**Kick-off: six-axis robot arm for TIG welding**

Fabrication shops that run their own welding cells want a floor-mounted six-axis robot arm that guides a TIG torch with cold filler wire. They work two shifts and repair their arms themselves, beside the cell. We plan 400 a year.

What it must do:
- Reach 1,431 mm from the base axis to the wrist centre, and carry 6 kg, torch included. That load's centre may lie 50 mm ahead of the tool mount and 50 mm off its axis. Allow 2 g.
- Turn its three main axes at 100°/s or more, forearm roll and wrist bend at 140°/s, and tool roll at 300°/s.
- Swing 150° either way at the base, roll the forearm 130° and bend the wrist 100°. With the torch fitted, the tool must roll 150° either way.
- Repeat within ±0.1 mm.
- Weigh under 200 kg, for the customers' hoists.
- Hold its pose when power fails, and keep its position count while it is off.
- Let a fitter change any motor without parting a joint.

What it must fit:
- Floor plates with four M16 studs on a 300 mm square, and two 10 mm pins, each 24 mm from one of two opposite studs.
- Tools with a 45 mm spigot, six M4 screws on a 37 mm circle and a 3 mm pin.
- The customers' 200 A gas-cooled torch, with a 27 mm barrel, and a 5 kg wire feeder that rides on the arm.
- A separate control cabinet on single-phase 220 V, 1.7 kW.

Expect spatter, grinding dust and high-frequency arc starts. People will tug the torch's hoses with 150 N. ISO 10218-1 applies; walled cells need a base swing that the installer can limit mechanically.

We have machining, gear cutting, sheet metal, welding, printing, painting and assembly in house. Outside, we can call on foundries, forges, moulders, extruders, stampers, spring makers and the usual drive and bearing suppliers.

---

**Reach and the weight behind it**

1. **Links.** The shoulder stands 165 mm ahead of the base axis and 450 mm up. The lower arm is 560 mm long, the forearm axis lies 170 mm above the elbow, and the wrist centre is 685 mm along it. Reach is 165 + 560 + √(170² + 685²) = 1,431 mm.

2. **No balancer.** With the arm stretched level, I estimate 471 N m at J2 from the links and payload. The feeder's centre is less than 0.83 m out in that pose, so it adds at most 5 × 9.81 × 0.83 = 41 N m. J2's drive is rated at 560 N m, so on these estimates a spring or gas balancer would only add wearing parts.

3. **Iron low, aluminium high.** Base, turret and lower arm are iron; elbow, forearm and wrist are aluminium A356. An aluminium lower arm of the same section would be lighter, but would bend more than twice as far. The iron arm is a hollow casting with 7 mm walls, which also shelters the harness.

**Six drives, each with a brake**

4. **J1.** A motor on the axis would block the cables. I use a hollow cycloidal reducer with the 1 kW servo beside it, on a 20-tooth pinion and a 76-tooth wheel. The ratio is 32.54 × 76/20 = 123.7. The reducer's own bearings carry the arm.

5. **J2 and J3.** Coaxial servos of 1.5 kW and 750 W drive cycloidal reducers. Nine M10 screws hold the arm at J2: 9 × 50 kN × 0.1 × 47 mm = 2,115 N m by friction, against a 1,020 N m peak. Each input gear is bolted to its servo's shaft, so both come out while the joint stays assembled.

6. **J4 to J6.** These use strain-wave units. A J6 motor on the wrist would push the tool mount about 100 mm further out and raise the payload's moment from 9.9 to 15.6 N m. Both wrist servos therefore lie in the forearm's hump, 285 and 370 mm from the J5 axis, and drive by belts. J6 goes on through a shaft on the J5 axis and a pair of mitre gears. The controller must correct J6 whenever J5 moves.

| Axis | Steady need, N m | Drive rating, N m | Top speed |
|---|---|---|---|
| J1 | no gravity load | 310 | 119°/s |
| J2 | 512 | 560 | 136°/s |
| J3 | 161, plus the elbow's own weight | 240 | 137°/s |
| J4 | 18.5 | 44 | 160°/s |
| J5 | 11.5 | 22 | 156°/s |
| J6 | 6 × 9.81 × 0.05 = 2.9 | 11 | 346°/s |

J3 is taken with forearm, wrist and payload all at the wrist centre: 21.3 kg × 9.81 × 0.706 = 148 N m, plus 13 for the feeder. J4 and J5 carry the payload's 9.9 N m and about 1.6 from the wrist. J4 also turns the forearm, whose hump lies off its axis: I take its 12 kg at 60 mm, which adds 7 N m. J1 moves an estimated 60 kg m² at full reach, so 310 N m brings it to speed in about 0.4 s.

**A base swing that can be limited**

7. **Stop pin.** A 25 mm dog under the turret meets a buffered pin in the base at 171° either way. Four more seats take a pin that stops the swing at 111° or 51°. At peak torque the dog pushes with 930/0.173 = 5.4 kN. On an 18.3 mm lever, that gives about 205 MPa in the pin's 17 mm neck, below the yield of S355. A runaway bends the pin, which is drawn by its M8 thread and renewed. At the servo's 3,000 rpm, or 2.54 rad/s at the base, it brings 60 × 2.54²/2 = 194 J while the motor still pushes, enough to fold the neck so far that the dog may slip past. Pin, buffer, dog and their seats must be sized to stop that, which may need larger bosses in the base.

**Torch supply over the arm, signals inside**

8. **Boom.** The torch supply is a 22 mm hose. Inside the forearm it would fill the 22 mm bore that the wrist's leads need. It leaves the turret, follows the lower arm and enters a 28 × 2 mm steel boom over the elbow. The overhang past the brace is 389 mm, so a 150 N downward tug at its end gives 58 N m and 59 MPa. The post's foot lies 582 mm behind that end and 349 mm below it: with the elbow tipped 31° down, it sees 150 × √(0.582² + 0.349²) = 102 N m and 103 MPa. A sideways tug gives the boom at most 87 N m and 88 MPa, even without the brace. Torch and conduit unplug at the boom's end.

9. **J1 bundle.** Five cables and hoses form a 30 mm bundle that turns freely in 36 mm grommets. Its clips stand 0.73 m apart, which spreads 170° to about 235°/m; the cable is chosen for 360°/m. Screened power trunks separate the welding cable from the signals.

10. **Harness.** A sleeve climbs inside the lower arm, with a clip that parts J2's slack from J3's. Between fitting and clip it has 420 mm for a straight way of at most 400.

11. **Wrist leads.** Four leads pass J4 in a tube that is fixed to the forearm. Their hole lies inside the belt's loop, so the belt comes off over them.

**Bought parts**

Reducers, servos, belts, bearings, seals, mitre gears, connectors, collision sensor, torch and coupling are bought. Every servo has a 24 V brake and a multi-turn encoder. The battery board takes two cells. Each needs a diode of its own, not in the model yet, so that one can hold the counts while the other is changed.

**Making 400 a year**

- Large housings: sand castings, cored where hollow, then milled. The volume repays patterns and fixtures, and the shapes need draft and machined seats.
- Belt covers on the forearm: A356 sand castings, which stand spatter.
- J4 rear cover: moulded PC-ABS, because its hood over the lead loop is deep.
- Harness fitting: printed PA12, for its slanted, flared bore.
- Flat covers, gaskets and servo plates: laser-cut.
- Shafts, rings, flanges and pulleys: turned, then drilled, keyed or grooved.
- J1 gears: hobbed, case-hardened, ground in their seats and lapped together.
- Boom: one rolled bend, welded up with its post, brace and foot.

**Assembly**

1. Fit the J1 reducer under the turret, lower both into the base, and bolt the carrier from below. Add the cable tube.
2. Add the stop pin, J1 servo and junction block.
3. Fit the J2 reducer, the lower arm, then the J2 servo with its gear.
4. Build the elbow with the J3 reducer, bolt it on, and add its servo.
5. Fit the J4 unit, ring, servo and belt, then the forearm.
6. Set the wrist in the fork, and add the J5 unit, J6 unit and cross shaft.
7. Fit the wrist servos and belts. Connect their plugs through the well.
8. Grease, pull the cables, then close the covers.
9. Add zero marks, boom and torch.

For service, prop the arm and torch before taking out any servo but J1's: its brake leaves with it.

**Check against the brief**

The model below still lacks the stronger J1 stop, the wider conduit run and the battery cells' diodes. All three hold up its release, and so do J2's torque margin and the supplier's word on the encoders for J2's and J3's limits.

- Reach: met, 1,431 mm.
- Payload with feeder: not shown yet. J2 has only 9% in hand on estimated masses, so the parts must be weighed, and its reducer's rating needs the supplier's confirmation; a shortfall calls for a larger J2 drive. At 2 g the payload adds 6 × 9.81 × 1.433 = 84 N m there: 596 in all, under the 1,020 N m peak. The other axes have more in hand.
- Speeds: met, by the table, against 100, 140 and 300°/s. J2 passes its servo's rated 2,000 rpm above about 100°/s and has less torque there.
- Base swing, forearm roll and wrist bend: met, at 170°, 150° and 112° against 150°, 130° and 100°, for the bare arm. The torch can meet the forearm at 104° of bend, and the base at 119° of J2. How far the conduit lets the forearm roll is to be tested.
- Tool roll with torch: not met yet. It is about 180° either way, but only with the conduit bent too tightly; to be tested on the conduit's new run.
- Repeatability: to be tested. J1's gear play alone gives 0.08/76/32.54 × 1,431 = 0.05 mm.
- Mass: 175 kg estimated, to be weighed. An M12 thread on the shoulder takes a lifting eye for the hoist.
- Holding and position count: six brakes and two cells provide for them; holding at full load is to be tested.
- Motor changes: joints stay together; to be tried by a fitter.
- Two-shift life: the hours of reducers, bearings and belts are to be worked out from their suppliers' ratings.
- Floor plate, tools and torch: met, by 18 mm holes on a 300 mm square with 10 mm pin holes 24 mm off, a 45 mm register with six M4 threads on 37 mm and a 3 mm pin hole, and a 27 mm clamp. The feeder has four M6 threads in two lugs on the elbow; its room under the boom is to be tested: the brace leaves about 90 mm over the rear lug, so the buyer must give the feeder's height.
- Supply: 220 V met; 1.7 kW to be tested. The motors' ratings add up to 3.85 kW, so they can't all run at full power together, and the controller must cap their draw.
- Hose tug: met in the boom and its post, at no more than 88 and 103 MPa against the 235 MPa yield of S235; the welds, the coupling, the hose clips and the elbow's shelf are to be tested.
- Spatter, dust and arc starts: to be tested. Covers have gaskets, and exposed wrist leads have glass braid.
- ISO 10218-1: not met yet, and the rest is to be tested. J1 has settable stops, but a runaway may get past them. J2 to J6 rely on the controller's limits. Those of J2 and J3 are safety-rated, which adds to the cabinet's cost; whether the servos' encoders are fit for that is to be confirmed by their supplier.
- Hose life: not met yet, and to be tested on the new run. The torch conduit bends to 1.3 times its own diameter, the tightest bend on the arm. That is 45 mm, too tight for a moving conduit with a 12 mm welding cable in it: its run from boom to torch must be laid out anew to the suppliers' bend radii, and will need more room beside the forearm. The welding cable bends little wider in the loop under J1 and above the turret, which must be checked against those radii too.

design.py (build123d, millimetres) builds the pieces and their assembly, and ends with product, the parts list, where each made piece names the folder of its shop programs. Its other words: bodies: what moves as one, the first standing still; joins: how the copies of a body hold; joints: a tree, each at 0 in the pose drawn; couples: gears, screws, belts and cables; cables: drawn only; order: each copy with the way it comes from, and how far; show: about six seconds of the product at work; stands: false if it is held, hung or bolted down; mounted: what a wall, door or bench holds; yearly: how many are made in a year; spec: the ratings, loads, sizes and flows of such a product; drives: what moves each axis; tools: tool points with their payload. Part 1 of 5:

FILE: design.py
"""Six-axis arc-welding robot, 6 kg, 1,431 mm reach, with a machine TIG torch and an overhead hose boom.

In every link's frame x points forward, y to the side of the lower arm and z up.
"""
import math
from collections import namedtuple
from functools import cache

from build123d import *


# ---------------------------------------------------------------- axes and pose
J2_OUT, J2_UP = 165, 450
LOWER_ARM, J4_UP, FOREARM = 560, 170, 685
LEAN, PITCH, BEND, TWIST = 30, 8.5, 73, -22  # lower arm back, forearm down, wrist down, torch about J6

TURRET = Rot(0, 0, -90)
SHOULDER = TURRET * Pos(J2_OUT, 0, J2_UP)
LOWER = SHOULDER * Rot(0, -LEAN, 0)
ELBOW = LOWER * Pos(0, 0, LOWER_ARM) * Rot(0, LEAN + PITCH, 0)
FORE = ELBOW * Pos(0, 0, J4_UP)
WRIST = FORE * Pos(FOREARM, 0, 0) * Rot(0, BEND - 90, 0)
TOOL = WRIST * Rot(0, 0, TWIST)

HERE, DOWN = Location(), Rot(180, 0, 0)  # frames whose z points the way that they are named for
LEFT, RIGHT, AHEAD, BACK = Rot(-90, 0, 0), Rot(90, 0, 0), Rot(0, 90, 0), Rot(0, -90, 0)

# ---------------------------------------------------------------- shop standards
PLAY, TIGHT, LEAD_IN, RELIEF, DRAFT = 0.04, 0.01, 0.6, 2, 1  # pilots are H7/f7; bearings sit on k5 and in M6
FLOAT = 0.5  # behind the outer ring of a support bearing, so that only the reducer locates its shaft
SLIP = 0.02  # the play of an outer ring that slides into its seat, and of the head of a diamond pin
DIAMOND_LAND, DIAMOND_WAIST = 1 / 6, 2 / 3  # that head, as shares of its diameter: the width of its two lands, and its size across the relieved sides
DIAMOND_GRIP = 0.015  # the interference of its shank in a reamed hole
SLOPE = math.tan(math.radians(DRAFT))
CAST_EDGE = 1.5  # the radius of a cast edge that a hand meets
PITCHES = {3: 0.5, 4: 0.7, 5: 0.8, 6: 1, 8: 1.25, 10: 1.5, 12: 1.75}
CLEARANCE = {3: 3.4, 4: 4.5, 5: 5.5, 6: 6.6, 8: 9, 10: 11}
HEADS = {3: (5.5, 2.5), 4: (7, 3), 5: (8.5, 4), 6: (10, 5), 8: (13, 6), 10: (16, 8)}  # ISO 4762: head, key
CORD, GROOVE_W, GROOVE_DEEP = 2, 2.7, 1.6  # O-rings in face grooves
SHEET, LUG_T = 2, 3  # covers; a ring terminal with its serrated washer
GASKET_T, GASKET = 1, 0.8  # the flat rubber under every cover, as cut and as squeezed
LID = SHEET + GASKET
KEYS = {3: (1.2, 1.4), 5: (2, 2.3), 6: (2.5, 2.8), 8: (3, 3.3)}  # DIN 6885 by width: how far the key stands out of its shaft, and the depth of the hub's keyway
SHAFT_KEY = 3, 10  # width and height, length
EARTH_STUD, M5_NUT = (5, 10), (5, 4.7, 8)  # the flush stud is pressed in from outside
CLAMP_T, CLAMP_W, CLAMP_LIFT, CLAMP_EAR = 1.5, 15, 1.8, 11  # a P-clip: its band, and how far its bore lies from its seat and from its screw
INDEX = 3, 2  # a drilled dot that faces a zero plate: diameter, depth


class Bolts(namedtuple("Bolts", "d length grip places")):
    """A set of screws: each place lies under a head with z toward it, and the thread begins grip below."""

    def moved(self, frame):
        return self._replace(places=[frame * p for p in self.places])

    @property
    def mouths(self):
        return [p * Pos(0, 0, -self.grip) for p in self.places]

    @property
    def depth(self):
        return math.ceil(self.length - self.grip + 1.5 * PITCHES[self.d])


class Dowels(namedtuple("Dowels", "d length places")):
    """Pins across a joint: each place lies in the joint's face, with half of its pin on either side."""

    def moved(self, frame):
        return self._replace(places=[frame * p for p in self.places])

    @property
    def opposite(self):
        return self._replace(places=[p * DOWN for p in self.places])

    @property
    def depth(self):
        return self.length / 2 + 0.5


def clip_bolt(clips, d, length):
    return Bolts(5, length, CLAMP_T, [at * Pos(d / 2 + CLAMP_EAR, 0, CLAMP_T) for at in clips])


def polar(r, angle, z=0):
    return r * math.cos(math.radians(angle)), r * math.sin(math.radians(angle)), z


def circle_of(pcd, count, z=0, first=0, facing=HERE):
    return [Pos(*polar(pcd / 2, first + 360 * k / count, z)) * facing for k in range(count)]


def on_side(y, points):
    """Places at (x, z) on the side face at y, looking outward."""
    return [Pos(x, y, z) * (LEFT if y > 0 else RIGHT) for x, z in points]


def side(y):
    return Plane.XZ.offset(-y)


# ---------------------------------------------------------------- features
def outline(corners):
    """A face through corners (u, v) or (u, v, radius)."""
    face = Face(Wire.make_polygon([c[:2] for c in corners]))
    for u, v, r in (c for c in corners if len(c) == 3):
        face = face.fillet_2d(r, [face.vertices().sort_by_distance((u, v, 0))[0]])
    return face if face.normal_at().Z > 0 else Face(Wire(outline(corners[::-1]).edges()))


def oblong(u0, u1, v0, v1, r):
    return outline([(u0, v0, r), (u1, v0, r), (u1, v1, r), (u0, v1, r)])


def inset(face, by):
    return Face(face.outer_wire().offset_2d(-by, Kind.INTERSECTION))


def prism(face, y0, y1, draft=0, mode=Mode.ADD):
    """An (x, z) outline drawn from y0 to y1, narrowing by the draft."""
    if draft:
        return loft([side(y0) * face, side(y1) * inset(face, abs(y1 - y0) * math.tan(math.radians(draft)))], ruled=True, mode=mode)
    return extrude(side(y0) * face, amount=abs(y1 - y0), dir=(0, y1 - y0, 0), mode=mode)


def slab(face, z0, z1, draft=0, at=HERE, mode=Mode.ADD):
    """An (x, y) outline drawn from z0 to z1, narrowing by the draft."""
    top = inset(face, abs(z1 - z0) * math.tan(math.radians(draft))) if draft else face
    if draft:
        return loft([at * Pos(0, 0, z0) * face, at * Pos(0, 0, z1) * top], ruled=True, mode=mode)
    return extrude(at * Pos(0, 0, z0) * face, amount=abs(z1 - z0), dir=Plane(at).z_dir * (z1 - z0), mode=mode)


def turned(profile, at=HERE, mode=Mode.ADD):
    """Revolves an (r, z) profile about the z axis of a frame."""
    return revolve(at * (Plane.XZ * outline(profile)), Axis(at.position, Plane(at).z_dir), mode=mode)


def rod(d, z0, z1, at=HERE, mode=Mode.ADD):
    with Locations(at * Pos(0, 0, (z0 + z1) / 2)):
        Cylinder(d / 2, abs(z1 - z0), mode=mode)


def block(x0, x1, y0, y1, z0, z1, at=HERE, mode=Mode.ADD):
    with Locations(at * Pos((x0 + x1) / 2, (y0 + y1) / 2, (z0 + z1) / 2)):
        Box(abs(x1 - x0), abs(y1 - y0), abs(z1 - z0), mode=mode)


def holes(places, d, depth, above=0):
    with Locations(*[p * Pos(0, 0, (above - depth) / 2) for p in places]):
        Cylinder(d / 2, depth + above, mode=Mode.SUBTRACT)


def passed(bolts):
    holes(bolts.places, CLEARANCE[bolts.d], bolts.grip)


def tapped(bolts, depth=None):
    holes(bolts.mouths, bolts.d, depth or bolts.depth)


def sunk(bolts, above):
    holes(bolts.places, HEADS[bolts.d][0] + 1, 0, above)


def reamed(dowels):
    holes(dowels.places, dowels.d, dowels.depth)


def seat(at, steps):
    """A stepped bore below a face: (diameter, depth) from the mouth inward, with a lead-in on each step but the shallow reliefs."""
    profile, top = [(0, 0)], 0
    for d, depth in steps:
        profile += [(d / 2 + LEAD_IN, -top), (d / 2, -top - LEAD_IN), (d / 2, -depth)] if depth - top > RELIEF else [(d / 2, -top), (d / 2, -depth)]
        top = depth
    turned(profile + [(0, -top)], at, Mode.SUBTRACT)


def groove(at, bore):
    r = (bore + CORD) / 2
    turned([(r - GROOVE_W / 2, 0), (r - GROOVE_W / 2, -GROOVE_DEEP), (r + GROOVE_W / 2, -GROOVE_DEEP), (r + GROOVE_W / 2, 0)], at, Mode.SUBTRACT)


def stepped(outside, inside=(), edge=0.5):
    """The (r, z) profile of a turned piece from its (diameter, from, to) steps, with both ends chamfered."""
    def line(steps, way):
        points = [(d / 2, z) for d, z0, z1 in steps for z in (z0, z1)]
        (r0, z0), (r1, z1) = points[0], points[-1]
        return [(r0 - way * edge, z0), (r0, z0 + edge), *points[1:-1], (r1, z1 - edge), (r1 - way * edge, z1)]
    return line(outside, 1) + (line(inside, -1)[::-1] if inside else [(0, outside[-1][2]), (0, outside[0][1])])


def blend(builder, radius, *near):
    """Fillets the edges that pass nearest to the given points."""
    edges = builder.edges()
    fillet([min(edges, key=lambda e: e.distance_to(p)) for p in near], radius)


# ---------------------------------------------------------------- bought drives
Servo = namedtuple("Servo", "frame length pilot pcd screw flange shaft reach key")
J1_SERVO = Servo(100, 165, 95, 115, 8, 10, 19, 45, 6)
J2_SERVO = Servo(130, 160, 110, 145, 8, 12, 22, 55, 8)
J3_SERVO = Servo(80, 145, 70, 90, 6, 8, 19, 35, 6)
J4_SERVO = Servo(60, 145, 50, 70, 5, 7, 14, 30, 5)
WRIST_SERVO = Servo(40, 100, 30, 46, 4, 5, 8, 25, 3)
SERVO_PILOT, STATOR_END, BRAKE_END, PLUGS_AT = 3, 0.62, 0.82, (0.45, 0.9)  # the last three are shares of a servo's length

Cycloid = namedtuple("Cycloid", "case flange pilot pilot_long out out_long face seal sleeve well")  # z = 0 is the case's seating face
J2_UNIT = Cycloid(159, 17, 136, 9, 120, 14, 50, 165, 34, 58)
J3_UNIT = Cycloid(133, 14, 112, 7, 95, 12, 44, 140, 30, 44)
SEAL_W, INPUT_SUNK = 12, 9


def servo_bolts(servo, length, count=4):
    return Bolts(servo.screw, length, servo.flange, circle_of(servo.pcd, count, -servo.flange, 45, DOWN))


def plug_top(servo):
    return servo.frame / 2 + (servo.frame // 8 if servo.frame < 100 else 22)


def hub_dowel(pcd, angle, z):
    """A diamond pin beside the screws, relieved along the radius (its x): it only clocks a casting on a reducer's output, and the pilot centres it."""
    return Dowels(6, 16, [Rot(0, 0, angle) * Pos(pcd / 2, 0, z)])


def draw_bolt(unit, servo, flange_z, length):
    """Pulls the input gear of a cycloidal unit onto its servo's shaft, on the bench: the gear goes in and comes out with the servo."""
    return Bolts(6, length, unit.face - INPUT_SUNK - flange_z - servo.reach, [Pos(0, 0, unit.face - INPUT_SUNK)])


def grouped(pcd, z, spread):
    """Three groups of three, between the three cranks of a cycloidal unit."""
    return [Pos(*polar(pcd / 2, group + k * spread, z)) for group in (0, 120, 240) for k in (-1, 0, 1)]


# ---------------------------------------------------------------- base
BASE_H, BASE_R, BASE_BORE = 185, 156, 145
ANCHOR_PITCH, ANCHOR_D, JACK_PITCH, FOOT_SQUARE, FOOT_H = 300, 18, 260, 340, 20  # four M16 anchors
DECK_UNDER, DECK_TOP, COLLAR_TOP, COLLAR_R = 112, 130, 152, 108
PORT_X, PORT_HALF, PORT_H = -240, 105, 150
ANCHORS = [Pos(x * ANCHOR_PITCH / 2, y * ANCHOR_PITCH / 2, FOOT_H) for x in (1, -1) for y in (1, -1)]
JACKS = [Pos(x * JACK_PITCH / 2, y * ANCHOR_PITCH / 2, FOOT_H) for x in (1, -1) for y in (1, -1)]
FOOT_DOWELS, FOOT_DOWEL_D = [Pos(k * ANCHOR_PITCH / 2, k * 126, FOOT_H) for k in (1, -1)], 10  # H7, for two pins in the floor plate
J1_OUT_D, J1_BODY_D, J1_SEAL, J1_TUBE_D, J1_TUBE_BORE, J1_TUBE_LONG = 150, 180, (180, 200, 12), 45, 40, 136
BASE_SEAT = Pos(0, 0, COLLAR_TOP), [(J1_SEAL[1], J1_SEAL[2]), (190, 17), (J1_OUT_D, COLLAR_TOP - DECK_TOP), (J1_TUBE_D + 1, COLLAR_TOP - DECK_UNDER)]
J1_OUT_BOLTS = Bolts(10, 35, DECK_TOP - DECK_UNDER, circle_of(112, 9, DECK_UNDER, 0, DOWN))
J1_DOWEL = hub_dowel(112, 20, DECK_TOP)
PLUG_THREAD, GREASE_WAY = (8, 12), (6.8, 46)  # diameter, depth
J1_DRAIN, J1_DRAIN_DEEP = Rot(0, 0, -90) * Pos(BASE_R - 134 * SLOPE, 0, 134) * AHEAD, 66  # J1 grease out, from under the reducer
J1_TUBE_AT, J1_TUBE_FLANGE = Pos(0, 0, DECK_UNDER), 5
J1_TUBE_O_RING, DECK_O_RINGS = J1_TUBE_D + 1, (70, 134)  # round the tube, and inside and outside the carrier's screws
J1_TUBE_RECESS = J1_TUBE_AT * DOWN, [(J1_TUBE_O_RING + 2 * GROOVE_W, GROOVE_DEEP)]
J1_TUBE_BOLTS = Bolts(5, 12, J1_TUBE_FLANGE, circle_of(62, 4, -J1_TUBE_FLANGE, 45, DOWN))
J1_TUBE_PROFILE = stepped([(75, -J1_TUBE_FLANGE, 0), (J1_TUBE_D + 1 - PLAY, 0, 12), (J1_TUBE_D, 12, J1_TUBE_LONG)], [(J1_TUBE_BORE, -J1_TUBE_FLANGE, J1_TUBE_LONG)], 0.8)
POWER_D, SIGNAL_D, WELD_D, GAS_D, LINER_D, SENSOR_LEAD_D = 13, 10, 12, 6, 4, 4
TRUNK_D, TRUNK_BORE = 30, 36  # the bundle is clipped at both ends, and turns freely in the plain bore of the tube's two grommets
# Power of J1 and J2, power of J3 to J6, signals, welding current and argon: diameter, x, y. The two screened power trunks keep the signals from the welding cable.
TRUNKS = [(d, *polar((TRUNK_D - d) / 2, angle)[:2]) for d, angle in ((POWER_D, 266), (POWER_D, 106), (SIGNAL_D, 186), (WELD_D, 0), (GAS_D, 51))]
# The turret's dog meets the buffer of the stop pin at 171 degrees either way; pins in the other seats stop it at 111 or 51, on either side.
STOP_Z, STOP_D, STOP_NECK, STOP_FLOOR, STOP_SHANK, STOP_LONG, STOP_TIGHT = 160, 25, 17, 121, 32, 70, 0.02
STOP_BUFFER, STOP_WASHER, STOP_BOSS, STOP_VENT = (30, 35), (24, 8.4, 2), (116, 28), 12  # diameter, length; ISO 7093; inner face, half width
STOP_ANGLES, STOP_DEEP, STOP_LEAD_IN = (0, 60, -60, 120, -120), BASE_R - STOP_Z * SLOPE - STOP_FLOOR, 1
STOP_SEATS = [Rot(0, 0, a) * Pos(STOP_FLOOR, 0, STOP_Z) * AHEAD for a in STOP_ANGLES]
STOP_BOLT = Bolts(8, 16, STOP_WASHER[2], [Pos(0, 0, STOP_LONG + STOP_WASHER[2])])  # keeps the buffer on
DRILL_POINT, STOP_NOSE, STOP_ROOT = math.tan(math.radians(31)), 3, 1.5  # the pin's nose stops in the cone that a 118 degree drill leaves
STOP_PROFILE = [(STOP_D / 2 - STOP_NOSE / DRILL_POINT, -STOP_NOSE), ((STOP_D + STOP_TIGHT) / 2, 0), ((STOP_D + STOP_TIGHT) / 2, STOP_SHANK), (STOP_NECK / 2 + STOP_ROOT, STOP_SHANK),
                *stepped([(STOP_NECK, STOP_SHANK + STOP_ROOT - 0.5, STOP_LONG)])[1:-1], (0, -STOP_NOSE)]
BASE_INDEX = Pos(BASE_R - 180 * SLOPE, 0, 180) * AHEAD

PORT = Location(Plane((PORT_X, 0, PORT_H / 2), (0, -1, 0), (-1, 0, 0)))  # the connector plate: z outward, y up
PORT_PLATE, PORT_MOUTH, PORT_STEP = 5, (88, 61), -165  # half the width and height of the opening behind it; the x of the earth screw's pad in that opening
PORT_BOLTS = Bolts(5, 14, PORT_PLATE + GASKET, [Pos(u, v, PORT_PLATE + GASKET) for u in (-95, 0, 95) for v in (-67, 67)])
Socket = namedtuple("Socket", "at pitch cut columns rows")  # a bulkhead housing: between its screws, its cut-out, and its contacts
POWER_SOCKET, SIGNAL_SOCKET = Socket(Pos(31, -30, PORT_PLATE), 103, 86, 10, 4), Socket(Pos(40, 26, PORT_PLATE), 83, 66, 7, 6)  # sizes 16B and 10B, so that neither takes the other's plug
SOCKET_W, SOCKET_CUT_W, SOCKET_HOLES_W = 43, 35, 32
SOCKET_BOLTS = Bolts(4, 8, 4, [s.at * Pos(u * s.pitch / 2, v * SOCKET_HOLES_W / 2, 4) for s in (POWER_SOCKET, SIGNAL_SOCKET) for u in (-1, 1) for v in (-1, 1)])
WELD_SOCKET, WELD_SOCKET_D = Pos(-64, -38, PORT_PLATE), 24
GAS_UNION, UNION_D = Pos(-38, -15, PORT_PLATE), 12
EARTH_BOLT = Bolts(5, 8, LUG_T, [Pos(60, -54, -LUG_T) * DOWN])
EARTH_PAD_Y, EARTH_PAD_W = -50, 16
BASE_EARTH_BOLT = Bolts(5, 12, LUG_T, [Pos(PORT_STEP - LUG_T, EARTH_PAD_Y, 124) * BACK * Rot(0, 0, -90)])
BOARD_SIZE, BOARD_T, POST_H, POST_D = (70, 56), 1.6, 9, 4.2
BOARD_AT = Pos(-50, 24, -POST_H) * Rot(0, 180, 0)
BOARD_HOLES = [Pos(u, v) for u in (-31, 31) for v in (-24, 24)]
CELLS, CELL_PEGS = [(-22, 10), (-22, -10)], [(2.75, 6), (49.25, -6)]  # the plus pin of each AA holder, and its pegs
BOARD_BOLTS = Bolts(3, 6, BOARD_T, [p * Pos(0, 0, BOARD_T) for p in BOARD_HOLES])
POSTS = [BOARD_AT * p * Pos(0, 0, -POST_H - PORT_PLATE) for p in BOARD_HOLES]
BRACKET_AT, BRACKET_T, BRACKET_R, BRACKET_W, BRACKET_FOOT, BRACKET_LEG = Pos(-13, -2, 0) * DOWN, 5, 5, 18, 53, 125  # stands on the plate, between the two sockets
BRACKET_BOLTS = Bolts(5, 10, BRACKET_T, [Pos(u, 0, BRACKET_T) for u in (22, 44)])
BRACKET_CLAMP = Pos(BRACKET_T, TRUNK_D / 2 + CLAMP_EAR, BRACKET_LEG - 10) * AHEAD * Rot(0, 0, -90)
BRACKET_CLAMP_BOLT = clip_bolt([BRACKET_CLAMP], TRUNK_D, 8)

# ---------------------------------------------------------------- turret
SKIRT_R, SKIRT_UNDER, SKIRT_TOP, STEP_R, STEP_TOP, DRUM_R, DRUM_TOP = 160, 187, 205, 148, 212, 126, 250
RING_R, RING_FAR, SEAM, HUB_FACE = 96, 22, 78, 79  # the rings of turret and elbow end at the seam
BOX_SIDE, BOX_FAR, BOX_TOP, BOX_REAR, BOX_FRONT, BOX_WALL = 161, -40, 321, -137, 118, 7
BOX_SLOPE = (BOX_FRONT, 303), (53, BOX_TOP)
BOX_UNDER = SKIRT_TOP - 2
BOX_OUTLINE = [(BOX_REAR, BOX_UNDER), (36, BOX_UNDER), (BOX_FRONT, 262, 4), (*BOX_SLOPE[0], 4), (*BOX_SLOPE[1], 8), (BOX_REAR, BOX_TOP, 4)]
BOX_MOUTH = [(-125, 217, 8), (34, 217, 8), (106, 268, 8), (106, 294, 8), (51, 309, 8), (-74, 309, 8), (-104, 284, 8), (-125, 282, 8)]
BOX_NOTCH, NOTCH_Y = [(-74, BOX_TOP), (-102, 296), (BOX_REAR, 292)], 145  # the rear top corner is set back behind the side cover
SIDE_COVER = [(BOX_REAR, 208, 3), (42, 208, 3), (BOX_FRONT, 262, 3), (*BOX_SLOPE[0], 3), (*BOX_SLOPE[1], 3), *[(*p, 3) for p in BOX_NOTCH]]
SIDE_COVER_BOLTS = Bolts(4, 10, LID, on_side(BOX_SIDE + LID, [(-131, 214), (-50, 212.5), (36, 213), (111.5, 266), (111.5, 290), (30, 315), (-72, 315), (-131, 287)]))
SIDE_STUD = Pos(-24, BOX_SIDE + LID, 301) * RIGHT
DOG, DOG_TIGHT, DOG_EAR, DOG_EAR_TOP = Dowels(25, 70, [Pos(-175, 0, SKIRT_UNDER) * DOWN]), 0.03, (-198, -114, -24, 24), 230  # pressed into an ear behind the box, it meets the stop pin
PEDESTAL = [(STEP_TOP - 2, 40, 130, -44, 68), (226, 41, 150, -39, 76), (378, 78, 224, 20, 77), (402, 90, 230, 24, 77)]  # z, x from, x to, y from, y to
PEDESTAL_POCKET = [(230, 129, 260, -24, 58), (358, 124, 260, 24, 64)]
PEDESTAL_BACK = [(262, 60, 112, -60, 60), (356, 88, 110, -60, 60)]
BOX_BLEND, BOX_BLEND_SPAN = 8, (70, 135, 74, 90, 226, 335)  # from the front of the box into the pedestal: radius, and the x, y and z between which it runs
HATCH, TOP_COVER, LEAD_PLATE = (-116, -14, -22, 120), (-134, 4, -36, NOTCH_Y - 1), (-70, 4, -36, 96)
TOP_COVER_BOLTS = Bolts(4, 10, LID, [Pos(x, y, BOX_TOP + LID) for x, y in ((-126, -28), (-126, 50), (-126, 128), (-4, 128))])
LEAD_PLATE_BOLTS = Bolts(4, 12, LID + SHEET, [Pos(x, y, BOX_TOP + LID + SHEET) for x, y in ((-62, -29), (-5, -28), (-5, 80))])
HOSE_D, HARNESS_D, CONDUIT_D = 22, 32, 34.5  # the conduit is NW29
LEADS, GROMMET_D = [(10.5, -4, 0), (6, 5.5, 0)], 25  # the power and encoder lead of J1 to J4 in their grommet: diameter, x, y
HOSE_ENTRY, HOSE_HOLE, J2_LEAD_EXIT = Pos(24, 0, BOX_TOP), 30, Pos(-46, -5, BOX_TOP + LID + SHEET) * Rot(0, 0, 180)
BOX_TILT = math.degrees(math.atan2(BOX_SLOPE[1][1] - BOX_SLOPE[0][1], BOX_SLOPE[0][0] - BOX_SLOPE[1][0]))
FITTING_AT = Pos(*(Vector(BOX_SLOPE[0][0], 129, BOX_SLOPE[0][1]) + Vector(BOX_SLOPE[1][0], 129, BOX_SLOPE[1][1])) / 2) * Rot(0, BOX_TILT, 0)
FITTING, FITTING_BORE, FITTING_DEEP = (66, 62, 9), 36, 43
FITTING_BOLTS = Bolts(4, 10, 3 + GASKET, [Pos(u, v, 3 + GASKET) for u in (-27, 27) for v in (-25, 25)])
OUTLET = Pos(5, 4, FITTING[2] + GASKET) * Rot(-25, 30, 0)  # leads the harness forward and outward, clear of the lower arm at J2 = -90
HARNESS_CLAMP = FITTING_AT * OUTLET * Pos(0, -HARNESS_D / 2 - CLAMP_T, -52) * LEFT
HARNESS_CLAMP_BOLT = clip_bolt([HARNESS_CLAMP], HARNESS_D, 10)
TRUNK_CLAMP, TRUNK_LUG = Pos(0, -TRUNK_D / 2 - CLAMP_LIFT, 261) * LEFT, (20, 46, -8.5, 14)  # holds the J1 bundle just over its tube
TRUNK_CLAMP_BOLT = clip_bolt([TRUNK_CLAMP], TRUNK_D, 10)
# A junction block has keyed sockets for what comes in; the leads that go out are moulded on, and get their plugs once they are pulled
JUNCTION_W, JUNCTION_H, PLUG_LONG, PLUG_IN, PLUG_TIGHT, SIGNAL_PLUG_D = 32, 48, 24, 10, 0.04, 16
Plug = namedtuple("Plug", "poles pitch amps")  # the usual latching crimp housings with two rows, each under a hood that grips its cable
MAIN_PLUG, ARM_PLUG = Plug(12, 5.7, 26), Plug(24, 4.2, 9)  # for J1 and J2; for J3 to J6
Junction = namedtuple("Junction", "at long signal power")
JUNCTION_ROW = Pos(0, -JUNCTION_W / 2, 39) * RIGHT
TURRET_JUNCTION = Junction(Pos(-96, 50, 271) * Rot(0, 0, 90), 132, JUNCTION_ROW * Pos(1, 0), {MAIN_PLUG: JUNCTION_ROW * Pos(-29, 0), ARM_PLUG: JUNCTION_ROW * Pos(39, 0)})  # under the hatch


def junction_bolts(junction):
    return Bolts(4, 50, JUNCTION_H - 6, [Pos(u * (junction.long / 2 - 6), JUNCTION_W / 2 - 6, JUNCTION_H - 6) for u in (-1, 1)])


LEAD_HOLES = [Pos(-104, BOX_FAR, 286) * RIGHT]
SKIRT_HOLES = [Pos(*polar(137, a, STEP_TOP)) for a in (-53, -135, -156)]  # hold the casting on the mill, and are plugged by short screws
SKIRT_BOLTS = Bolts(10, 12, 0, SKIRT_HOLES)
EYE, EYE_THREAD, EYE_BOSS = Pos(J2_OUT, 30, J2_UP + RING_R), (12, 21), 32  # for a DIN 580 eyebolt, which is over the centre of mass with J2 at 20 and J3 at 60

J1_MODULE, J1_PINION_Z, J1_WHEEL_Z, BACKLASH = 2, 20, 76, 0.04  # off each gear's teeth, which makes 0.05 mm at full reach
J1_CENTRES, J1_SERVO_ANGLE = J1_MODULE * (J1_PINION_Z + J1_WHEEL_Z) / 2, -105
J1_SERVO_PAD = Pos(*polar(J1_CENTRES, J1_SERVO_ANGLE, DRUM_TOP))
J1_SERVO_AT = J1_SERVO_PAD * Rot(0, 0, 180) * DOWN
J1_SERVO_BOLTS = servo_bolts(J1_SERVO, 22)
J1_O_RING, J2_O_RING, J3_O_RING = 80, 116, 74  # under the spigot of J1's servo, and the flanges of the other two
J1_SERVO_SEAT = J1_SERVO_PAD, [(J1_SERVO.pilot, SERVO_PILOT + 0.1), (J1_O_RING + 2 * CORD + 0.2, SERVO_PILOT + GROOVE_DEEP), (50, 57)]
J1_LEAD_IN = 1.1, 1.1 * math.tan(math.radians(30))  # width and depth; a flat cone keeps the cutter's shank off the box
J1_CASE_D, J1_PILOT, J1_FLANGE, J1_UNIT_TOP = 222, 182, 20, 196
J1_CASE_BOLTS = Bolts(8, 35, J1_FLANGE, circle_of(208, 8, SKIRT_UNDER - J1_FLANGE, J1_SERVO_ANGLE + 22.5, DOWN))
THIN_BEARING, THIN_BALL, J1_TUBE_SEAL = (60, 78, 10), 5, (J1_TUBE_D, 62, 8)  # 6812
J1_WHEEL_AT, J1_WHEEL_W, J1_BEARING_Z = Pos(0, 0, 205), 16, 228
J1_WHEEL_BORE, J1_WHEEL_REGISTER = 50, (58, 4)
J1_WHEEL_PROFILE = stepped([(J1_MODULE * (J1_WHEEL_Z + 2), 0, J1_WHEEL_W), (66, J1_WHEEL_W, 23), (THIN_BEARING[0] + TIGHT, 23, 33)],
                           [(J1_WHEEL_REGISTER[0], 0, J1_WHEEL_REGISTER[1]), (J1_WHEEL_BORE, J1_WHEEL_REGISTER[1], 33)])
J1_WHEEL_BOLTS = Bolts(5, 22, J1_WHEEL_W, circle_of(84, 6, J1_WHEEL_W))
TURRET_SEAT = Pos(0, 0, SKIRT_UNDER) * DOWN, [(J1_PILOT + 2 * GROOVE_W, GROOVE_DEEP), (J1_PILOT, 11), (164, 41), (THIN_BEARING[1] + SLIP, 51 + FLOAT), (72, 52),
                                              (J1_TUBE_SEAL[1], 60), (52, DRUM_TOP - SKIRT_UNDER)]
J1_PINION_AT = Pos(*polar(J1_CENTRES, J1_SERVO_ANGLE, 204))
J1_PINION_W, J1_PINION_LONG = 20, 39
J1_PINION_PROFILE = stepped([(J1_MODULE * (J1_PINION_Z + 2), 0, J1_PINION_W), (30, J1_PINION_W, J1_PINION_LONG)], [(J1_SERVO.shaft, 0, J1_PINION_LONG)])
J1_WASHER, J1_PHASE = (26, 3), J1_SERVO_ANGLE + 180 + 180 / J1_PINION_Z
J1_PINION_BOLT = Bolts(5, 16, J1_WASHER[1] + 1, [Pos(0, 0, -J1_WASHER[1]) * DOWN])

J2_AXIS = Pos(J2_OUT, 0, J2_UP) * LEFT
J2_SEAT_Y, J2_SERVO_Y = 42, 10
TURRET_PLUGS = [*[Rot(0, 0, a) * Pos(DRUM_R - 0.3, 0, 222) * AHEAD for a in (-150, -60)],  # J1 grease in and vent, J2 grease out
                J2_AXIS * Rot(0, 0, 202.5) * Pos(RING_R - 0.3, 0, 30) * AHEAD]
J2_UNIT_AT, J2_SERVO_AT = J2_AXIS * Pos(0, 0, J2_SEAT_Y), J2_AXIS * Pos(0, 0, J2_SERVO_Y) * Rot(0, 0, 180)
J2_CASE_BOLTS = Bolts(6, 30, J2_UNIT.flange, circle_of(147, 16, J2_UNIT.flange, 11.25))
J2_SERVO_BOLTS = servo_bolts(J2_SERVO, 25)
J2_DRAW_BOLT = draw_bolt(J2_UNIT, J2_SERVO, J2_SERVO_Y - J2_SEAT_Y, 35)


def ring_seat(axis, unit, servo, seat_y, servo_y):
    return axis * Pos(0, 0, SEAM), [(unit.seal, SEAL_W), (unit.case + 2, SEAM - seat_y), (unit.pilot, SEAM - seat_y + unit.pilot_long + 1), (servo.pilot, SEAM - servo_y)]


J2_SEAT = ring_seat(J2_AXIS, J2_UNIT, J2_SERVO, J2_SEAT_Y, J2_SERVO_Y)

# ---------------------------------------------------------------- lower arm
ARM_INNER, ARM_RIM, ARM_CROWN, ARM_WALL, TOP_HUB_R = 92, 124, 178, 7, 75
ARM_ROWS = [  # z, front, rear, front of the crown, rear of the crown
    (15, 86, -92, 36, -60), (85, 66, -99, 22, -71), (150, 50, -105, 12, -79), (220, 41, -109, 10, -85), (290, 37, -110, 12, -88),
    (360, 37, -108, 16, -87), (430, 41, -101, 22, -80), (500, 53, -88, 31, -67), (570, 70, -70, 44, -48)]
LOW_MOUTH, TOP_MOUTH, TOP_MOUTH_TILT = (48, 88), (-22, -60), 20  # where the roof leaves the rim and reaches the crown
SADDLE, SADDLE_R = Pos(-197, 0, 110) * LEFT, 110  # a hollow in the rear flank, which leaves 32 mm over the turret for the torch hose at J2 = -90
J3_SEAT_Y, J3_SERVO_Y = 46, 18
J2_HUB, J3_HUB = LEFT, Pos(0, 0, LOWER_ARM) * LEFT
J2_FLOOR, J3_FLOOR, J2_RECESS_R, J3_RECESS_R = 110, 106, 82, 61
J2_BOSS, J3_STEP = (70, 2.5), (50, 9)  # in the recesses: diameter and height; inner radius and height
J2_OUT_BOLTS = Bolts(10, 35, J2_FLOOR - J2_SEAT_Y - J2_UNIT.face, grouped(94, J2_FLOOR, 32))
J3_OUT_BOLTS = Bolts(8, 30, J3_FLOOR - J3_SEAT_Y - J3_UNIT.face, [Rot(0, 0, -35) * p for p in grouped(68, J3_FLOOR, 30)])
J2_DOWEL, J3_DOWEL = hub_dowel(94, 52, J2_SEAT_Y + J2_UNIT.face), hub_dowel(68, 17, J3_SEAT_Y + J3_UNIT.face)
HUB_SEATS = [(J2_HUB * Pos(0, 0, HUB_FACE) * DOWN, [(J2_UNIT.out, J2_SEAT_Y + J2_UNIT.face - HUB_FACE)]),
             (J3_HUB * Pos(0, 0, HUB_FACE) * DOWN, [(J3_UNIT.out, J3_SEAT_Y + J3_UNIT.face - HUB_FACE)])]
HUB_O_RINGS = [70, 47]  # inside the screws, which stay dry
HOLD_DOWNS = [J2_OUT_BOLTS._replace(places=J2_OUT_BOLTS.places[1::3]).moved(J2_HUB), J3_OUT_BOLTS._replace(places=J3_OUT_BOLTS.places[1::3]).moved(J3_HUB)]
HOLD_DOWN_D, HOLD_DOWN_DEEP = 13, 6.5  # these three holes of each hub are sunk from the seat, for the screws that hold the arm on the mill
HUB_GROOVES = [at * Pos(0, 0, -steps[0][1]) for at, steps in HUB_SEATS]
HUB_PLUGS, HUB_PLUG_DEEP = [J2_HUB * Pos(22, -4, J2_FLOOR + J2_BOSS[1]), J3_HUB * Pos(14, -8, J3_FLOOR)], 24  # grease in
ARM_EARTH_BOLT = Bolts(5, 8, LUG_T, [J3_HUB * Rot(0, 0, 205) * Pos(-34, 0, J3_FLOOR + LUG_T)])
CLAMPS = [Pos(-22, ARM_CROWN, 104) * Rot(0, -8, 0) * LEFT, Pos(-12, ARM_CROWN, 484) * Rot(0, 12, 0) * LEFT]
CLAMP_BOLTS = clip_bolt(CLAMPS, HOSE_D, 8)
TUNNEL_CLAMP = Pos(-42, ARM_INNER + ARM_WALL, 250) * LEFT  # parts the harness's slack for J2 from that for J3; it is drawn in with the sleeve, and has its nut on it
TUNNEL_CLAMP_BOLT = Bolts(5, 16, ARM_WALL, [TUNNEL_CLAMP * Pos(HARNESS_D / 2 + CLAMP_EAR, 0, -ARM_WALL) * DOWN])

# ---------------------------------------------------------------- elbow
ELBOW_RING_R, BARREL_R, BARREL_FRONT, ELBOW_SIDE, ELBOW_FAR = TOP_HUB_R, 78, 228, 118, -56
J4_AXIS = Pos(0, 0, J4_UP) * AHEAD
ELBOW_BOX = [(190, 238, 5), (56, 238, 5), (56, 100, 12), (100, 24, 8), (134, 24, 8), (190, 80, 8)]
ELBOW_NOTCH = [(200, 57), (119, 57, 10), (58, 196, 20), (20, 283), (0, 0), (200, 0)]
ELBOW_PLATE = [(187, 235, 4), (59, 235, 4), (59, 196, 6), (119, 58, 6), (164, 58, 6), (187, 81, 6)]
ELBOW_MOUTH = inset(outline([(u, v, r + 12) for u, v, r in ELBOW_PLATE]), 11)
ELBOW_PLATE_BOLTS = Bolts(4, 10, LID, on_side(ELBOW_SIDE + LID, [(181.5, 229.5), (65, 229.5), (181.5, 140), (123, 64), (91, 138)]))
GLAND_AT, GLAND_HOLE = Pos(128, ELBOW_SIDE + LID, 137) * LEFT, 40  # M40 conduit gland
ELBOW_STUD = Pos(138, ELBOW_SIDE + LID, 173) * RIGHT
ELBOW_JUNCTION = Junction(Pos(152, -40, 108) * LEFT * Rot(0, 0, 90), 64, Pos(0, 7.5, JUNCTION_H), {ARM_PLUG: Pos(0, -9, JUNCTION_H) * Rot(0, 0, 180)})  # looks at the side plate
LEAD_SOCKET, LEAD_SOCKET_THREAD = Pos(56, 0, 210) * Rot(0, 0, -DRAFT) * Pos(0, 90, 0) * BACK, (12, 1.5, 16)  # for the sensor's lead, in the rear wall of the box
ELBOW_PLUG = LEFT * Rot(0, 0, 165) * Pos(ELBOW_RING_R - 0.3, 0, 31) * AHEAD  # J3 grease out
NECK = [(-40, -40), (53, -53), (162, 56), (120, 130), (30, 130), (10, 84, 20), (-40, 60)]
NECK_SIDE = SEAM - 10
NECK_POCKET = [(66, -50), (150, 0), (128, 16, 5), (84, 30, 8), (82, -10, 8)]
SHELF, SHELF_Z = (-118, 0, 6, 74), (60, 72)  # carries the boom
LUGS_X, LUG_TOP = (105, 42), 260
LUG_HOLES = [Pos(x, y, LUG_TOP) for x in LUGS_X for y in (-35, 35)]  # M6, for a wire feeder
J3_UNIT_AT, J3_SERVO_AT = LEFT * Pos(0, 0, J3_SEAT_Y), LEFT * Pos(0, 0, J3_SERVO_Y) * Rot(0, 0, -90)
J3_CASE_BOLTS = Bolts(5, 25, J3_UNIT.flange, circle_of(123, 12, J3_UNIT.flange, 0))
J3_SERVO_BOLTS = servo_bolts(J3_SERVO, 18)
J3_DRAW_BOLT = draw_bolt(J3_UNIT, J3_SERVO, J3_SERVO_Y - J3_SEAT_Y, 45)
J3_SEAT = ring_seat(LEFT, J3_UNIT, J3_SERVO, J3_SEAT_Y, J3_SERVO_Y)

J4_SEAT_X, J4_CASE_D, J4_FLANGE, J4_PILOT, J4_OUT_D, J4_OUT_FACE = 202, 110, 16, 90, 85, 48
J4_UNIT_AT = J4_AXIS * Pos(0, 0, J4_SEAT_X)
J4_CASE_BOLTS = Bolts(4, 25, J4_FLANGE, circle_of(102, 12, J4_FLANGE, 15))
J4_SEAT = J4_AXIS * Pos(0, 0, BARREL_FRONT), [(J4_CASE_D + 2, BARREL_FRONT - J4_SEAT_X), (J4_PILOT, 47)]
J4_RING_AT, J4_RING_W, J4_SEAL = J4_SEAT[0], 18, (J4_OUT_D, 105, 10)
J4_RING_PROFILE = stepped([(J4_CASE_D + 2 - 3 * PLAY, -3, 0), (150, 0, J4_RING_W)], [(98, -3, 8), (J4_SEAL[1], 8, J4_RING_W)], 0.8)
J4_RING_BOLTS = Bolts(5, 22, 12, circle_of(132, 6, 12))
BELT_REAR, BELT_FLOOR, BELT_WALL, BELT_BOX_R, J4_CENTRES = -8, 50, 60, 64, 120
REAR = Location(Plane((0, 0, J4_UP), (0, -1, 0), (-1, 0, 0)))  # seen from behind: x toward the J4 servo, y up
BELT_BOX = [(-BELT_BOX_R, -BELT_BOX_R, 62), (172, -58, 17), (172, 58, 17), (-BELT_BOX_R, BELT_BOX_R, 62)]
REAR_COVER_T, HOOD_DRAFT, HOOD_ROOM = 3, 3, (15, 22)  # the cover's hood: how far it stands from the middle of the wrist leads, outward and sideways
WRIST_LOOP_R, WRIST_LOOP_BACK = 42, 24  # the loop of those leads, whose centre lies so far behind the J3 axis
REAR_COVER_BOLTS = Bolts(4, 12, REAR_COVER_T + GASKET, [Pos(u, v, REAR_COVER_T + GASKET - BELT_REAR) for u, v in ((-58, 0), (0, 57), (0, -57), (90, 54.5), (90, -54.5), (166.5, 36), (166.5, -36))])
J4_BEARING = (35, 47, 7)  # 6807
J4_REAR_SEAT = REAR * Pos(0, 0, -BELT_FLOOR), [(J4_BEARING[1] - TIGHT, J4_BEARING[2] + FLOAT), (42, BELT_WALL - BELT_FLOOR)]
J4_SERVO_AT = REAR * Pos(J4_CENTRES, 0, -BELT_FLOOR) * Rot(0, 0, -90)
J4_WINDOW = [(J4_CENTRES + u, v, r) for u, v, r in ((-34, 32, 7), (-34, -32, 7), (-14, -32, 2), (-14, -41, 7), (14, -41, 7), (14, -32, 2), (34, -32, 7), (34, 32, 7))]
J4_LEAD_HOLE, WRIST_GROMMET_D = REAR * Pos(54, 0, -BELT_FLOOR), 22  # inside the belt's loop, so that the belt comes off over the leads
PLATE_T, SLIDE = 5, 4  # servo plates, and the travel of their slots
J4_PLATE = [(-45, -36, 6), (45, -36, 6), (45, 36, 6), (-45, 36, 6)]
J4_PLATE_BOLTS = Bolts(5, 14, PLATE_T, [Pos(u, v, PLATE_T) for u in (-38.5, 38.5) for v in (-26, 26)])
J4_SERVO_BOLTS = servo_bolts(J4_SERVO, 12)
J4_TUBE_AT, J4_TUBE_LONG, J4_TUBE_BORE = J4_AXIS * Pos(0, 0, 25), 163, 29
J4_TUBE_PROFILE = stepped([(J4_BEARING[0] - PLAY, 0, 25), (J4_BEARING[0] + TIGHT, 26, 32), (39, 32, 149), (J4_BEARING[0] - PLAY, 149, J4_TUBE_LONG)], [(J4_TUBE_BORE, 0, J4_TUBE_LONG)])
J4_TUBE_KEYS = 7.5, 156.5  # their middles
J4_GUARD_D, J4_GUARD_WALL, J4_GUARD_X = 55, 1.5, (BELT_WALL + 2, J4_SEAT_X - 8)  # stands still round the drive tube, and keeps the leads off it
J4_BELT_X = 38
ELBOW_LEAD_HOLES = [Pos(x, ELBOW_FAR, z) * RIGHT * Rot(0, 0, turn) for x, z, turn in ((104, 65, -90), (98, 98, 90))]

BELT_PITCH, BELT_W, BELT_T, TEETH_W, PULLEY_FLANGE, TOOTH_D, TOOTH_DEEP = 5, 9, 1.7, 11, 1.5, 3.2, 2.1  # HTD 5M
Pulley = namedtuple("Pulley", "teeth bore key boss boss_long screw")  # z = 0 between flange and teeth
J4_DRIVER, J4_DRIVEN, WRIST_PULLEY = Pulley(36, J4_SERVO.shaft, J4_SERVO.key, 24, 1.5, 8), Pulley(36, J4_BEARING[0], SHAFT_KEY[0], 40, 10.5, 5), Pulley(20, WRIST_SERVO.shaft, WRIST_SERVO.key, 13, 1.5, 8)

# ---------------------------------------------------------------- forearm
FORE_REAR, FORE_WALL_X, FORE_R, FORE_SIDE, DISC_R = 247, 270, 72, 76, 56
TUNNEL_R, TUNNEL_ROOF, FORK_X, FORK_HALF, CHEEK_Y = 53, 44, 565, 54, 48
ROOM_FLOOR, RIM_W, COVER_FLANGE, COVER_CROWN, COVER_WALL = 62, 9, 80, 98, 4
HUMP = [(FOREARM, 42), (463, 103, 260), (263, 110, 34), (263, 18, 18), (428, 16, 60), (FOREARM, -49)]
ARCH = [(238, -110), (238, -66), (285, -43, 100), (350, -29, 200), (450, -19, 600), (572, -27, 600), (650, -40), (650, -110)]
COVER_BOLTS = Bolts(4, 12, COVER_FLANGE - FORE_SIDE, on_side(COVER_FLANGE, [(719, 38.5), (FOREARM, -51.5), (531, 79.5), (510, 0), (300, 104), (273.5, 24.5)]))
J4_OUT_BOLTS = Bolts(5, 30, FORE_WALL_X - J4_SEAT_X - J4_OUT_FACE, circle_of(74, 12, FORE_WALL_X, 15))
J4_DOWEL, J4_SPOT_D = hub_dowel(74, 0, J4_SEAT_X + J4_OUT_FACE), 85  # the wall is faced under the screws' heads, through the bore of the tube's bush
FORE_TUBE_D, FORE_TUBE_WALL, FORE_TUBE_X, BUSH_D = 25, 1.5, (22, FORE_WALL_X + 2), 50
BUSH_PROFILE = stepped([(BUSH_D - 2 * PLAY, -18, 0), (BUSH_D + 6, 0, FORE_TUBE_X[1] - FORE_WALL_X)], [(FORE_TUBE_D + 0.1, -18, FORE_TUBE_X[1] - FORE_WALL_X)])
WRIST_LEAD_D, WRIST_PAIR = 6, 3.5  # half the distance between two leads
WRIST_LEADS = [(WRIST_LEAD_D, u * WRIST_PAIR, v * WRIST_PAIR) for u, v in ((1, -1), (-1, -1), (-1, 1), (1, 1))]  # in that tube: diameter, across, up
LEAD_BUSH_BORE, LEAD_BUSH_FLARE = 19, 3  # a bell-mouthed bush in each end of the tube lets the leads slide and turn
J4_MARK_ANGLE, POINTER_R, POINTER_PAD = 94, 76, (FORE_REAR + 2, FORE_REAR + 13, -9, 19)
FORE_SEAT = AHEAD * Pos(0, 0, FORE_REAR) * DOWN, [(J4_OUT_D, J4_SEAT_X + J4_OUT_FACE - FORE_REAR), (BUSH_D, FORE_WALL_X - FORE_REAR)]
SERVO_UP, J5_CENTRES, J6_CENTRES, WRIST_BELT_Y = 73, 285, 370, 75  # 47 mm stay between the servos for their plugs
J5_SERVO_X, J6_SERVO_X = (FOREARM - math.sqrt(c * c - SERVO_UP ** 2) for c in (J5_CENTRES, J6_CENTRES))
J5_SERVO_AT, J6_SERVO_AT = Pos(J5_SERVO_X, ROOM_FLOOR, SERVO_UP) * LEFT * Rot(0, 0, 180), Pos(J6_SERVO_X, -ROOM_FLOOR, SERVO_UP) * RIGHT
J5_PLATE_AT = Pos(J5_SERVO_X, ROOM_FLOOR + PLATE_T, SERVO_UP) * RIGHT
J6_PLATE_AT = Pos(J6_SERVO_X, -ROOM_FLOOR, SERVO_UP) * RIGHT

WRIST_PLATE = [(-42, -40, 6), (32, -40, 6), (32, 21, 6), (-42, 21, 6)]
WRIST_PLATE_SLOTS = [(-33, -6), (-26, -32), (20, -32)]
J5_PLATE_BOLTS = Bolts(4, 12, PLATE_T, [J5_PLATE_AT * Pos(u, v, 0) * DOWN for u, v in WRIST_PLATE_SLOTS])
J6_PLATE_BOLTS = Bolts(4, 12, PLATE_T, [J6_PLATE_AT * Pos(u, v, PLATE_T) for u, v in WRIST_PLATE_SLOTS])
WRIST_SERVO_BOLTS = servo_bolts(WRIST_SERVO, 10, 2)
SERVO_WINDOW = (-23, 27, -21.5, 21.5)
SERVO_ROOM = [(282, 51.5, 8), (520, 51.5, 3), (520, 76, 8), (440, 96, 100), (282, 101, 14)]
LEAD_WELL, WELL_COVER, WELL_GROMMET_D = (345, 387, -35, 35), (333, 399, -42, 42), 16  # the plugs are reached through the well, from the arch
WELL_BOLTS = Bolts(4, 10, LID, [Pos(x, y, TUNNEL_ROOF - LID) * DOWN for x in (339, 393) for y in (-30, 30)])
ANGLE_PLUG_OUT, ANGLE_PLUG_TAIL = 7.5, 12  # the lead leaves so far over the socket, and so far from its axis
WRIST_SOCKETS = [Pos(plug_top(WRIST_SERVO), 0, -share * WRIST_SERVO.length) * AHEAD * Rot(0, 0, turn) for share, turn in zip(PLUGS_AT, (-32, -148))]
WELL_OUTLET = Pos(plug_top(WRIST_SERVO) + ANGLE_PLUG_OUT, TUNNEL_ROOF - LID - SERVO_UP, -sum(PLUGS_AT) / 2 * WRIST_SERVO.length) * LEFT  # under the two sockets of a servo
WELL_HOLES, WELL_LEADS = [at * WELL_OUTLET for at in (J5_SERVO_AT, J6_SERVO_AT)], [(WRIST_LEAD_D, 0, v * WRIST_PAIR) for v in (-1, 1)]

WAVE_CASE_D, WAVE_FLANGE, WAVE_BODY, WAVE_OUT_D, WAVE_FACE = 79, 8, 62, 44, 18  # size 17 strain-wave units
INPUT_BEARING, INPUT_FRONT, J5_INPUT_REAR, J6_INPUT_REAR = (10, 19, 5), 3, -WAVE_FLANGE, -40  # each unit's input shaft runs in two 6800 of its own, one either side of the cam
J5_AXIS = Pos(FOREARM, 0, 0)
J5_UNIT_AT = J5_AXIS * Pos(0, ROOM_FLOOR, 0) * RIGHT
J5_CASE_BOLTS = Bolts(4, 16, WAVE_FLANGE, circle_of(71, 6, -WAVE_FLANGE, 0, DOWN))
J5_SEAT = J5_AXIS * Pos(0, ROOM_FLOOR, 0) * LEFT, [(WAVE_BODY, ROOM_FLOOR - CHEEK_Y)]
J5_SUPPORT_SEAT = J5_AXIS * Pos(0, -ROOM_FLOOR, 0) * RIGHT, [(THIN_BEARING[1] - TIGHT, THIN_BEARING[2] + FLOAT), (73, ROOM_FLOOR - CHEEK_Y)]
FORK_PLUG = J5_AXIS * Pos(0, -65, DISC_R)  # closes a hole into the J6 belt room

# ---------------------------------------------------------------- wrist
WRIST_HALF, WRIST_R, NOSE_R, NOSE_Z, GEAR_ROOM = 47, 43, 52, -64, 40
J5_OUT_BOLTS = Bolts(5, 16, 8, circle_of(27, 6, WAVE_FACE + 8))
WRIST_J5_SEAT = Pos(0, WRIST_HALF, 0) * LEFT, [(WAVE_OUT_D, WRIST_HALF - ROOM_FLOOR + WAVE_FACE)]
WRIST_CROSS_SEAT = Pos(0, -WRIST_HALF, 0) * RIGHT, [(GEAR_ROOM, WRIST_HALF + ROOM_FLOOR - WAVE_FACE - J5_OUT_BOLTS.grip)]
WRIST_J6_SEAT = Pos(0, 0, NOSE_Z) * DOWN, [(WAVE_BODY, 7), (GEAR_ROOM - 2, -NOSE_Z - 5)]
NIPPLE = Pos(*polar(NOSE_R, 142, -45)) * Rot(0, 0, 142) * AHEAD  # the mitre gears' room is filled from here until grease comes out at the plug above them
WRIST_PLUG = Rot(0, 40, 0) * Pos(0, -22, WRIST_R)
WRIST_INDEX = Rot(0, 0, 80) * Pos(NOSE_R, 0, NOSE_Z + 4.5) * AHEAD
CARTRIDGE_AT = WRIST_CROSS_SEAT[0]
SMALL_BEARING, CROSS_SEAL = (8, 22, 7), (8, 18, 5)  # 608; the seal keeps the grease from the J6 belt
CARTRIDGE_PROFILE = stepped([(GEAR_ROOM - PLAY, -17, 0), (THIN_BEARING[0] + TIGHT, 0, 15), (66, 15, 19), (34, 19, 25)],
                            [(SMALL_BEARING[1] - TIGHT, -17, -10), (CROSS_SEAL[1], -10, 18), (SMALL_BEARING[1] - TIGHT, 18, 25)])
CARTRIDGE_BOLTS = Bolts(4, 28, 19, circle_of(50, 4, 19, 45))
BEVEL_MODULE, BEVEL_Z, BEVEL_BACK = 1.5, 20, 30
CROSS_SHAFT_AT, CROSS_SHAFT_D, CROSS_SHAFT_LONG = RIGHT * Pos(0, 0, 11), SMALL_BEARING[0] - 0.01, 75
CROSS_SHAFT_PROFILE = stepped([(CROSS_SHAFT_D, 0, CROSS_SHAFT_LONG)])
CROSS_SHAFT_KEYS = 12.5, 68.5  # their middles
J6_UNIT_AT = Pos(0, 0, NOSE_Z - WAVE_FLANGE) * DOWN
J6_CASE_BOLTS = Bolts(4, 16, WAVE_FLANGE, circle_of(71, 6))
COLLAR_AT, COLLAR_W, CAP_W, J6_SEAL = Pos(0, 0, NOSE_Z) * DOWN, 18, 26, (55, 68, 8)
COLLAR_PROFILE = stepped([(2 * NOSE_R, 0, COLLAR_W)], [(WAVE_CASE_D + 0.1, 0, COLLAR_W)], 0.8)
COLLAR_BOLTS = Bolts(4, 28, COLLAR_W, circle_of(95, 4, COLLAR_W, 45))
CAP_AT = COLLAR_AT * Pos(0, 0, COLLAR_W)
CAP_PROFILE = stepped([(WAVE_CASE_D, -3, 0), (96, 0, CAP_W)], [(64, -3, CAP_W - J6_SEAL[2]), (J6_SEAL[1], CAP_W - J6_SEAL[2], CAP_W)], 0.8)
CAP_BOLTS = Bolts(4, 35, CAP_W, circle_of(88, 4, CAP_W))
CAP_NOTCHES, CAP_NOTCH_D = [p * Pos(0, 0, CAP_W - COLLAR_W) for p in COLLAR_BOLTS.places], 10  # clear the heads of the collar's screws
FLANGE_AT, FLANGE_W = Pos(0, 0, NOSE_Z - WAVE_FLANGE - WAVE_FACE) * DOWN, 20
FLANGE_PROFILE = stepped([(J6_SEAL[0], -3, FLANGE_W)], [(WAVE_OUT_D, -3, 0), (12, 0, FLANGE_W - 3), (45, FLANGE_W - 3, FLANGE_W)])
FLANGE_BOLTS = Bolts(5, 20, 11, circle_of(27, 6, 11))
FLANGE_DOWEL = Dowels(3, 10, [Rot(0, 0, 15) * Pos(19.5, 0, -3)])  # a diamond pin in the floor of the register
J6_MARK_ANGLE, FLANGE_DOT = 112, (2, 1)  # dots on cap, flange and adapter line up at J6's zero
CAP_INDEX, FLANGE_INDEX = Pos(*polar(41, J6_MARK_ANGLE, CAP_W)), Pos(*polar(25, J6_MARK_ANGLE, FLANGE_W))

# ---------------------------------------------------------------- torch
ADAPTER_AT, ADAPTER_W = FLANGE_AT * Pos(0, 0, FLANGE_W), 13
ADAPTER_PROFILE = stepped([(45 - PLAY, -3, 0.3), (72, 0.3, ADAPTER_W)], [(20, -3, ADAPTER_W)])  # seats on its spigot, where the screws pull
ADAPTER_BOLTS = Bolts(4, 18, 11, circle_of(37, 6, 8, 30))
ADAPTER_INDEX, SENSOR_DOWEL = Rot(0, 0, J6_MARK_ANGLE) * Pos(36, 0, 4) * AHEAD, FLANGE_DOWEL._replace(places=[Pos(29, 0, 0)])
SENSOR_AT, SENSOR_D, SENSOR_W, STUD_D, STUD_END = ADAPTER_AT * Pos(0, 0, ADAPTER_W), 86, 40, 16, 97
SENSOR_BOLTS = Bolts(4, 50, SENSOR_W + 1, circle_of(62, 4, SENSOR_W + 1, 45))
LEAD_PLUG, SENSOR_SOCKET = (8, 6, 8), Rot(0, 0, 95) * Pos(SENSOR_D / 2 + 4, 0, 16) * AHEAD  # M8 x 1: thread, its length, and the height of the panel socket
LINK_Z, LINK_SQUARE, LINK_TAIL, PIVOT_X, PIVOT_R, SLIT = -216, 24, -22, 60, 18, 1.5
LINK_AT = Pos(0, 0, LINK_Z)
LINK_SOCKET = 16
LINK_BOLT = Bolts(6, 20, LINK_SQUARE - LINK_SOCKET, [Pos(0, 0, -LINK_SQUARE / 2) * DOWN])
LINK_PINCH = Bolts(5, 18, 7 + SLIT / 2, on_side(7, [(-14, 2)]))
LINK_PIN = Dowels(3, 20, [Pos(-5.5, 0, 7) * LEFT])  # across the link and the sensor's stud
PIVOT_BOLTS = Bolts(6, 22, LINK_SQUARE / 2, on_side(-LINK_SQUARE / 2, [(0, 0)]))
LAP_DOWELS = Dowels(4, 16, [Pos(PIVOT_X + u, 0, 0) * RIGHT for u in (12, -12)])  # set the torch's tilt; the link is drilled through for the first, and the second is a diamond pin
TORCH_TILT, TORCH_OUT, TORCH_TIP, TORCH_D = 32, 42, -150, 27
CLAMP_AT = LINK_AT * Pos(PIVOT_X, 0, 0) * Rot(0, TORCH_TILT, 0)
TORCH_AT = CLAMP_AT * Pos(TORCH_OUT, 0, 0)
CLAMP_BLOCK, CLAMP_NEAR, CLAMP_FAR, CLAMP_CORNER, CLAMP_SLIT_X = (20, 61, -19, 19), 25, -20, 13, 37  # slit on the near side, with its two screws sunk into the bevelled corner
CLAMP_PINCH = Bolts(5, 20, 9 + SLIT / 2, [Pos(CLAMP_SLIT_X + 9, CLAMP_NEAR - 6, z) * AHEAD for z in (-10, 10)])
GUIDE_AT, GUIDE_OUT, GUIDE_D, GUIDE_W = TORCH_AT * Pos(0, 0, -82) * Rot(0, 0, 50), 22, 6, 12
GUIDE_RING_R, GUIDE_LUG_R, GUIDE_PLAY = 19, 8, 0.1
GUIDE_LOCKS = [Pos(-GUIDE_RING_R, 0, 0) * BACK, Pos(GUIDE_OUT + GUIDE_LUG_R, 0, 0) * AHEAD]
BOOT, BOOT_D = [(3, 10, 36), (-5, 28, 56), (-19, 33, 83), (-46, 35, 104)], 31

# ---------------------------------------------------------------- boom
BOOM_Y, POST_X, BOOM_D, BRACE_D, BOOM_WALL, FOOT_T = 40, -80, 28, 22, 2, 8
BOOM_START, BOOM_FALL, BOOM_RISE, BOOM_R, BOOM_STRAIGHTS = (-104, 486), 27, 18, 560, (110, 85)
BRACE_FOOT, BRACE_MEETS = 318, 14  # height on the post, and degrees before the lowest point of the boom
FOOT_AT, FOOT = Pos(POST_X, BOOM_Y, SHELF_Z[1]), (-36, 36, -32, 32)
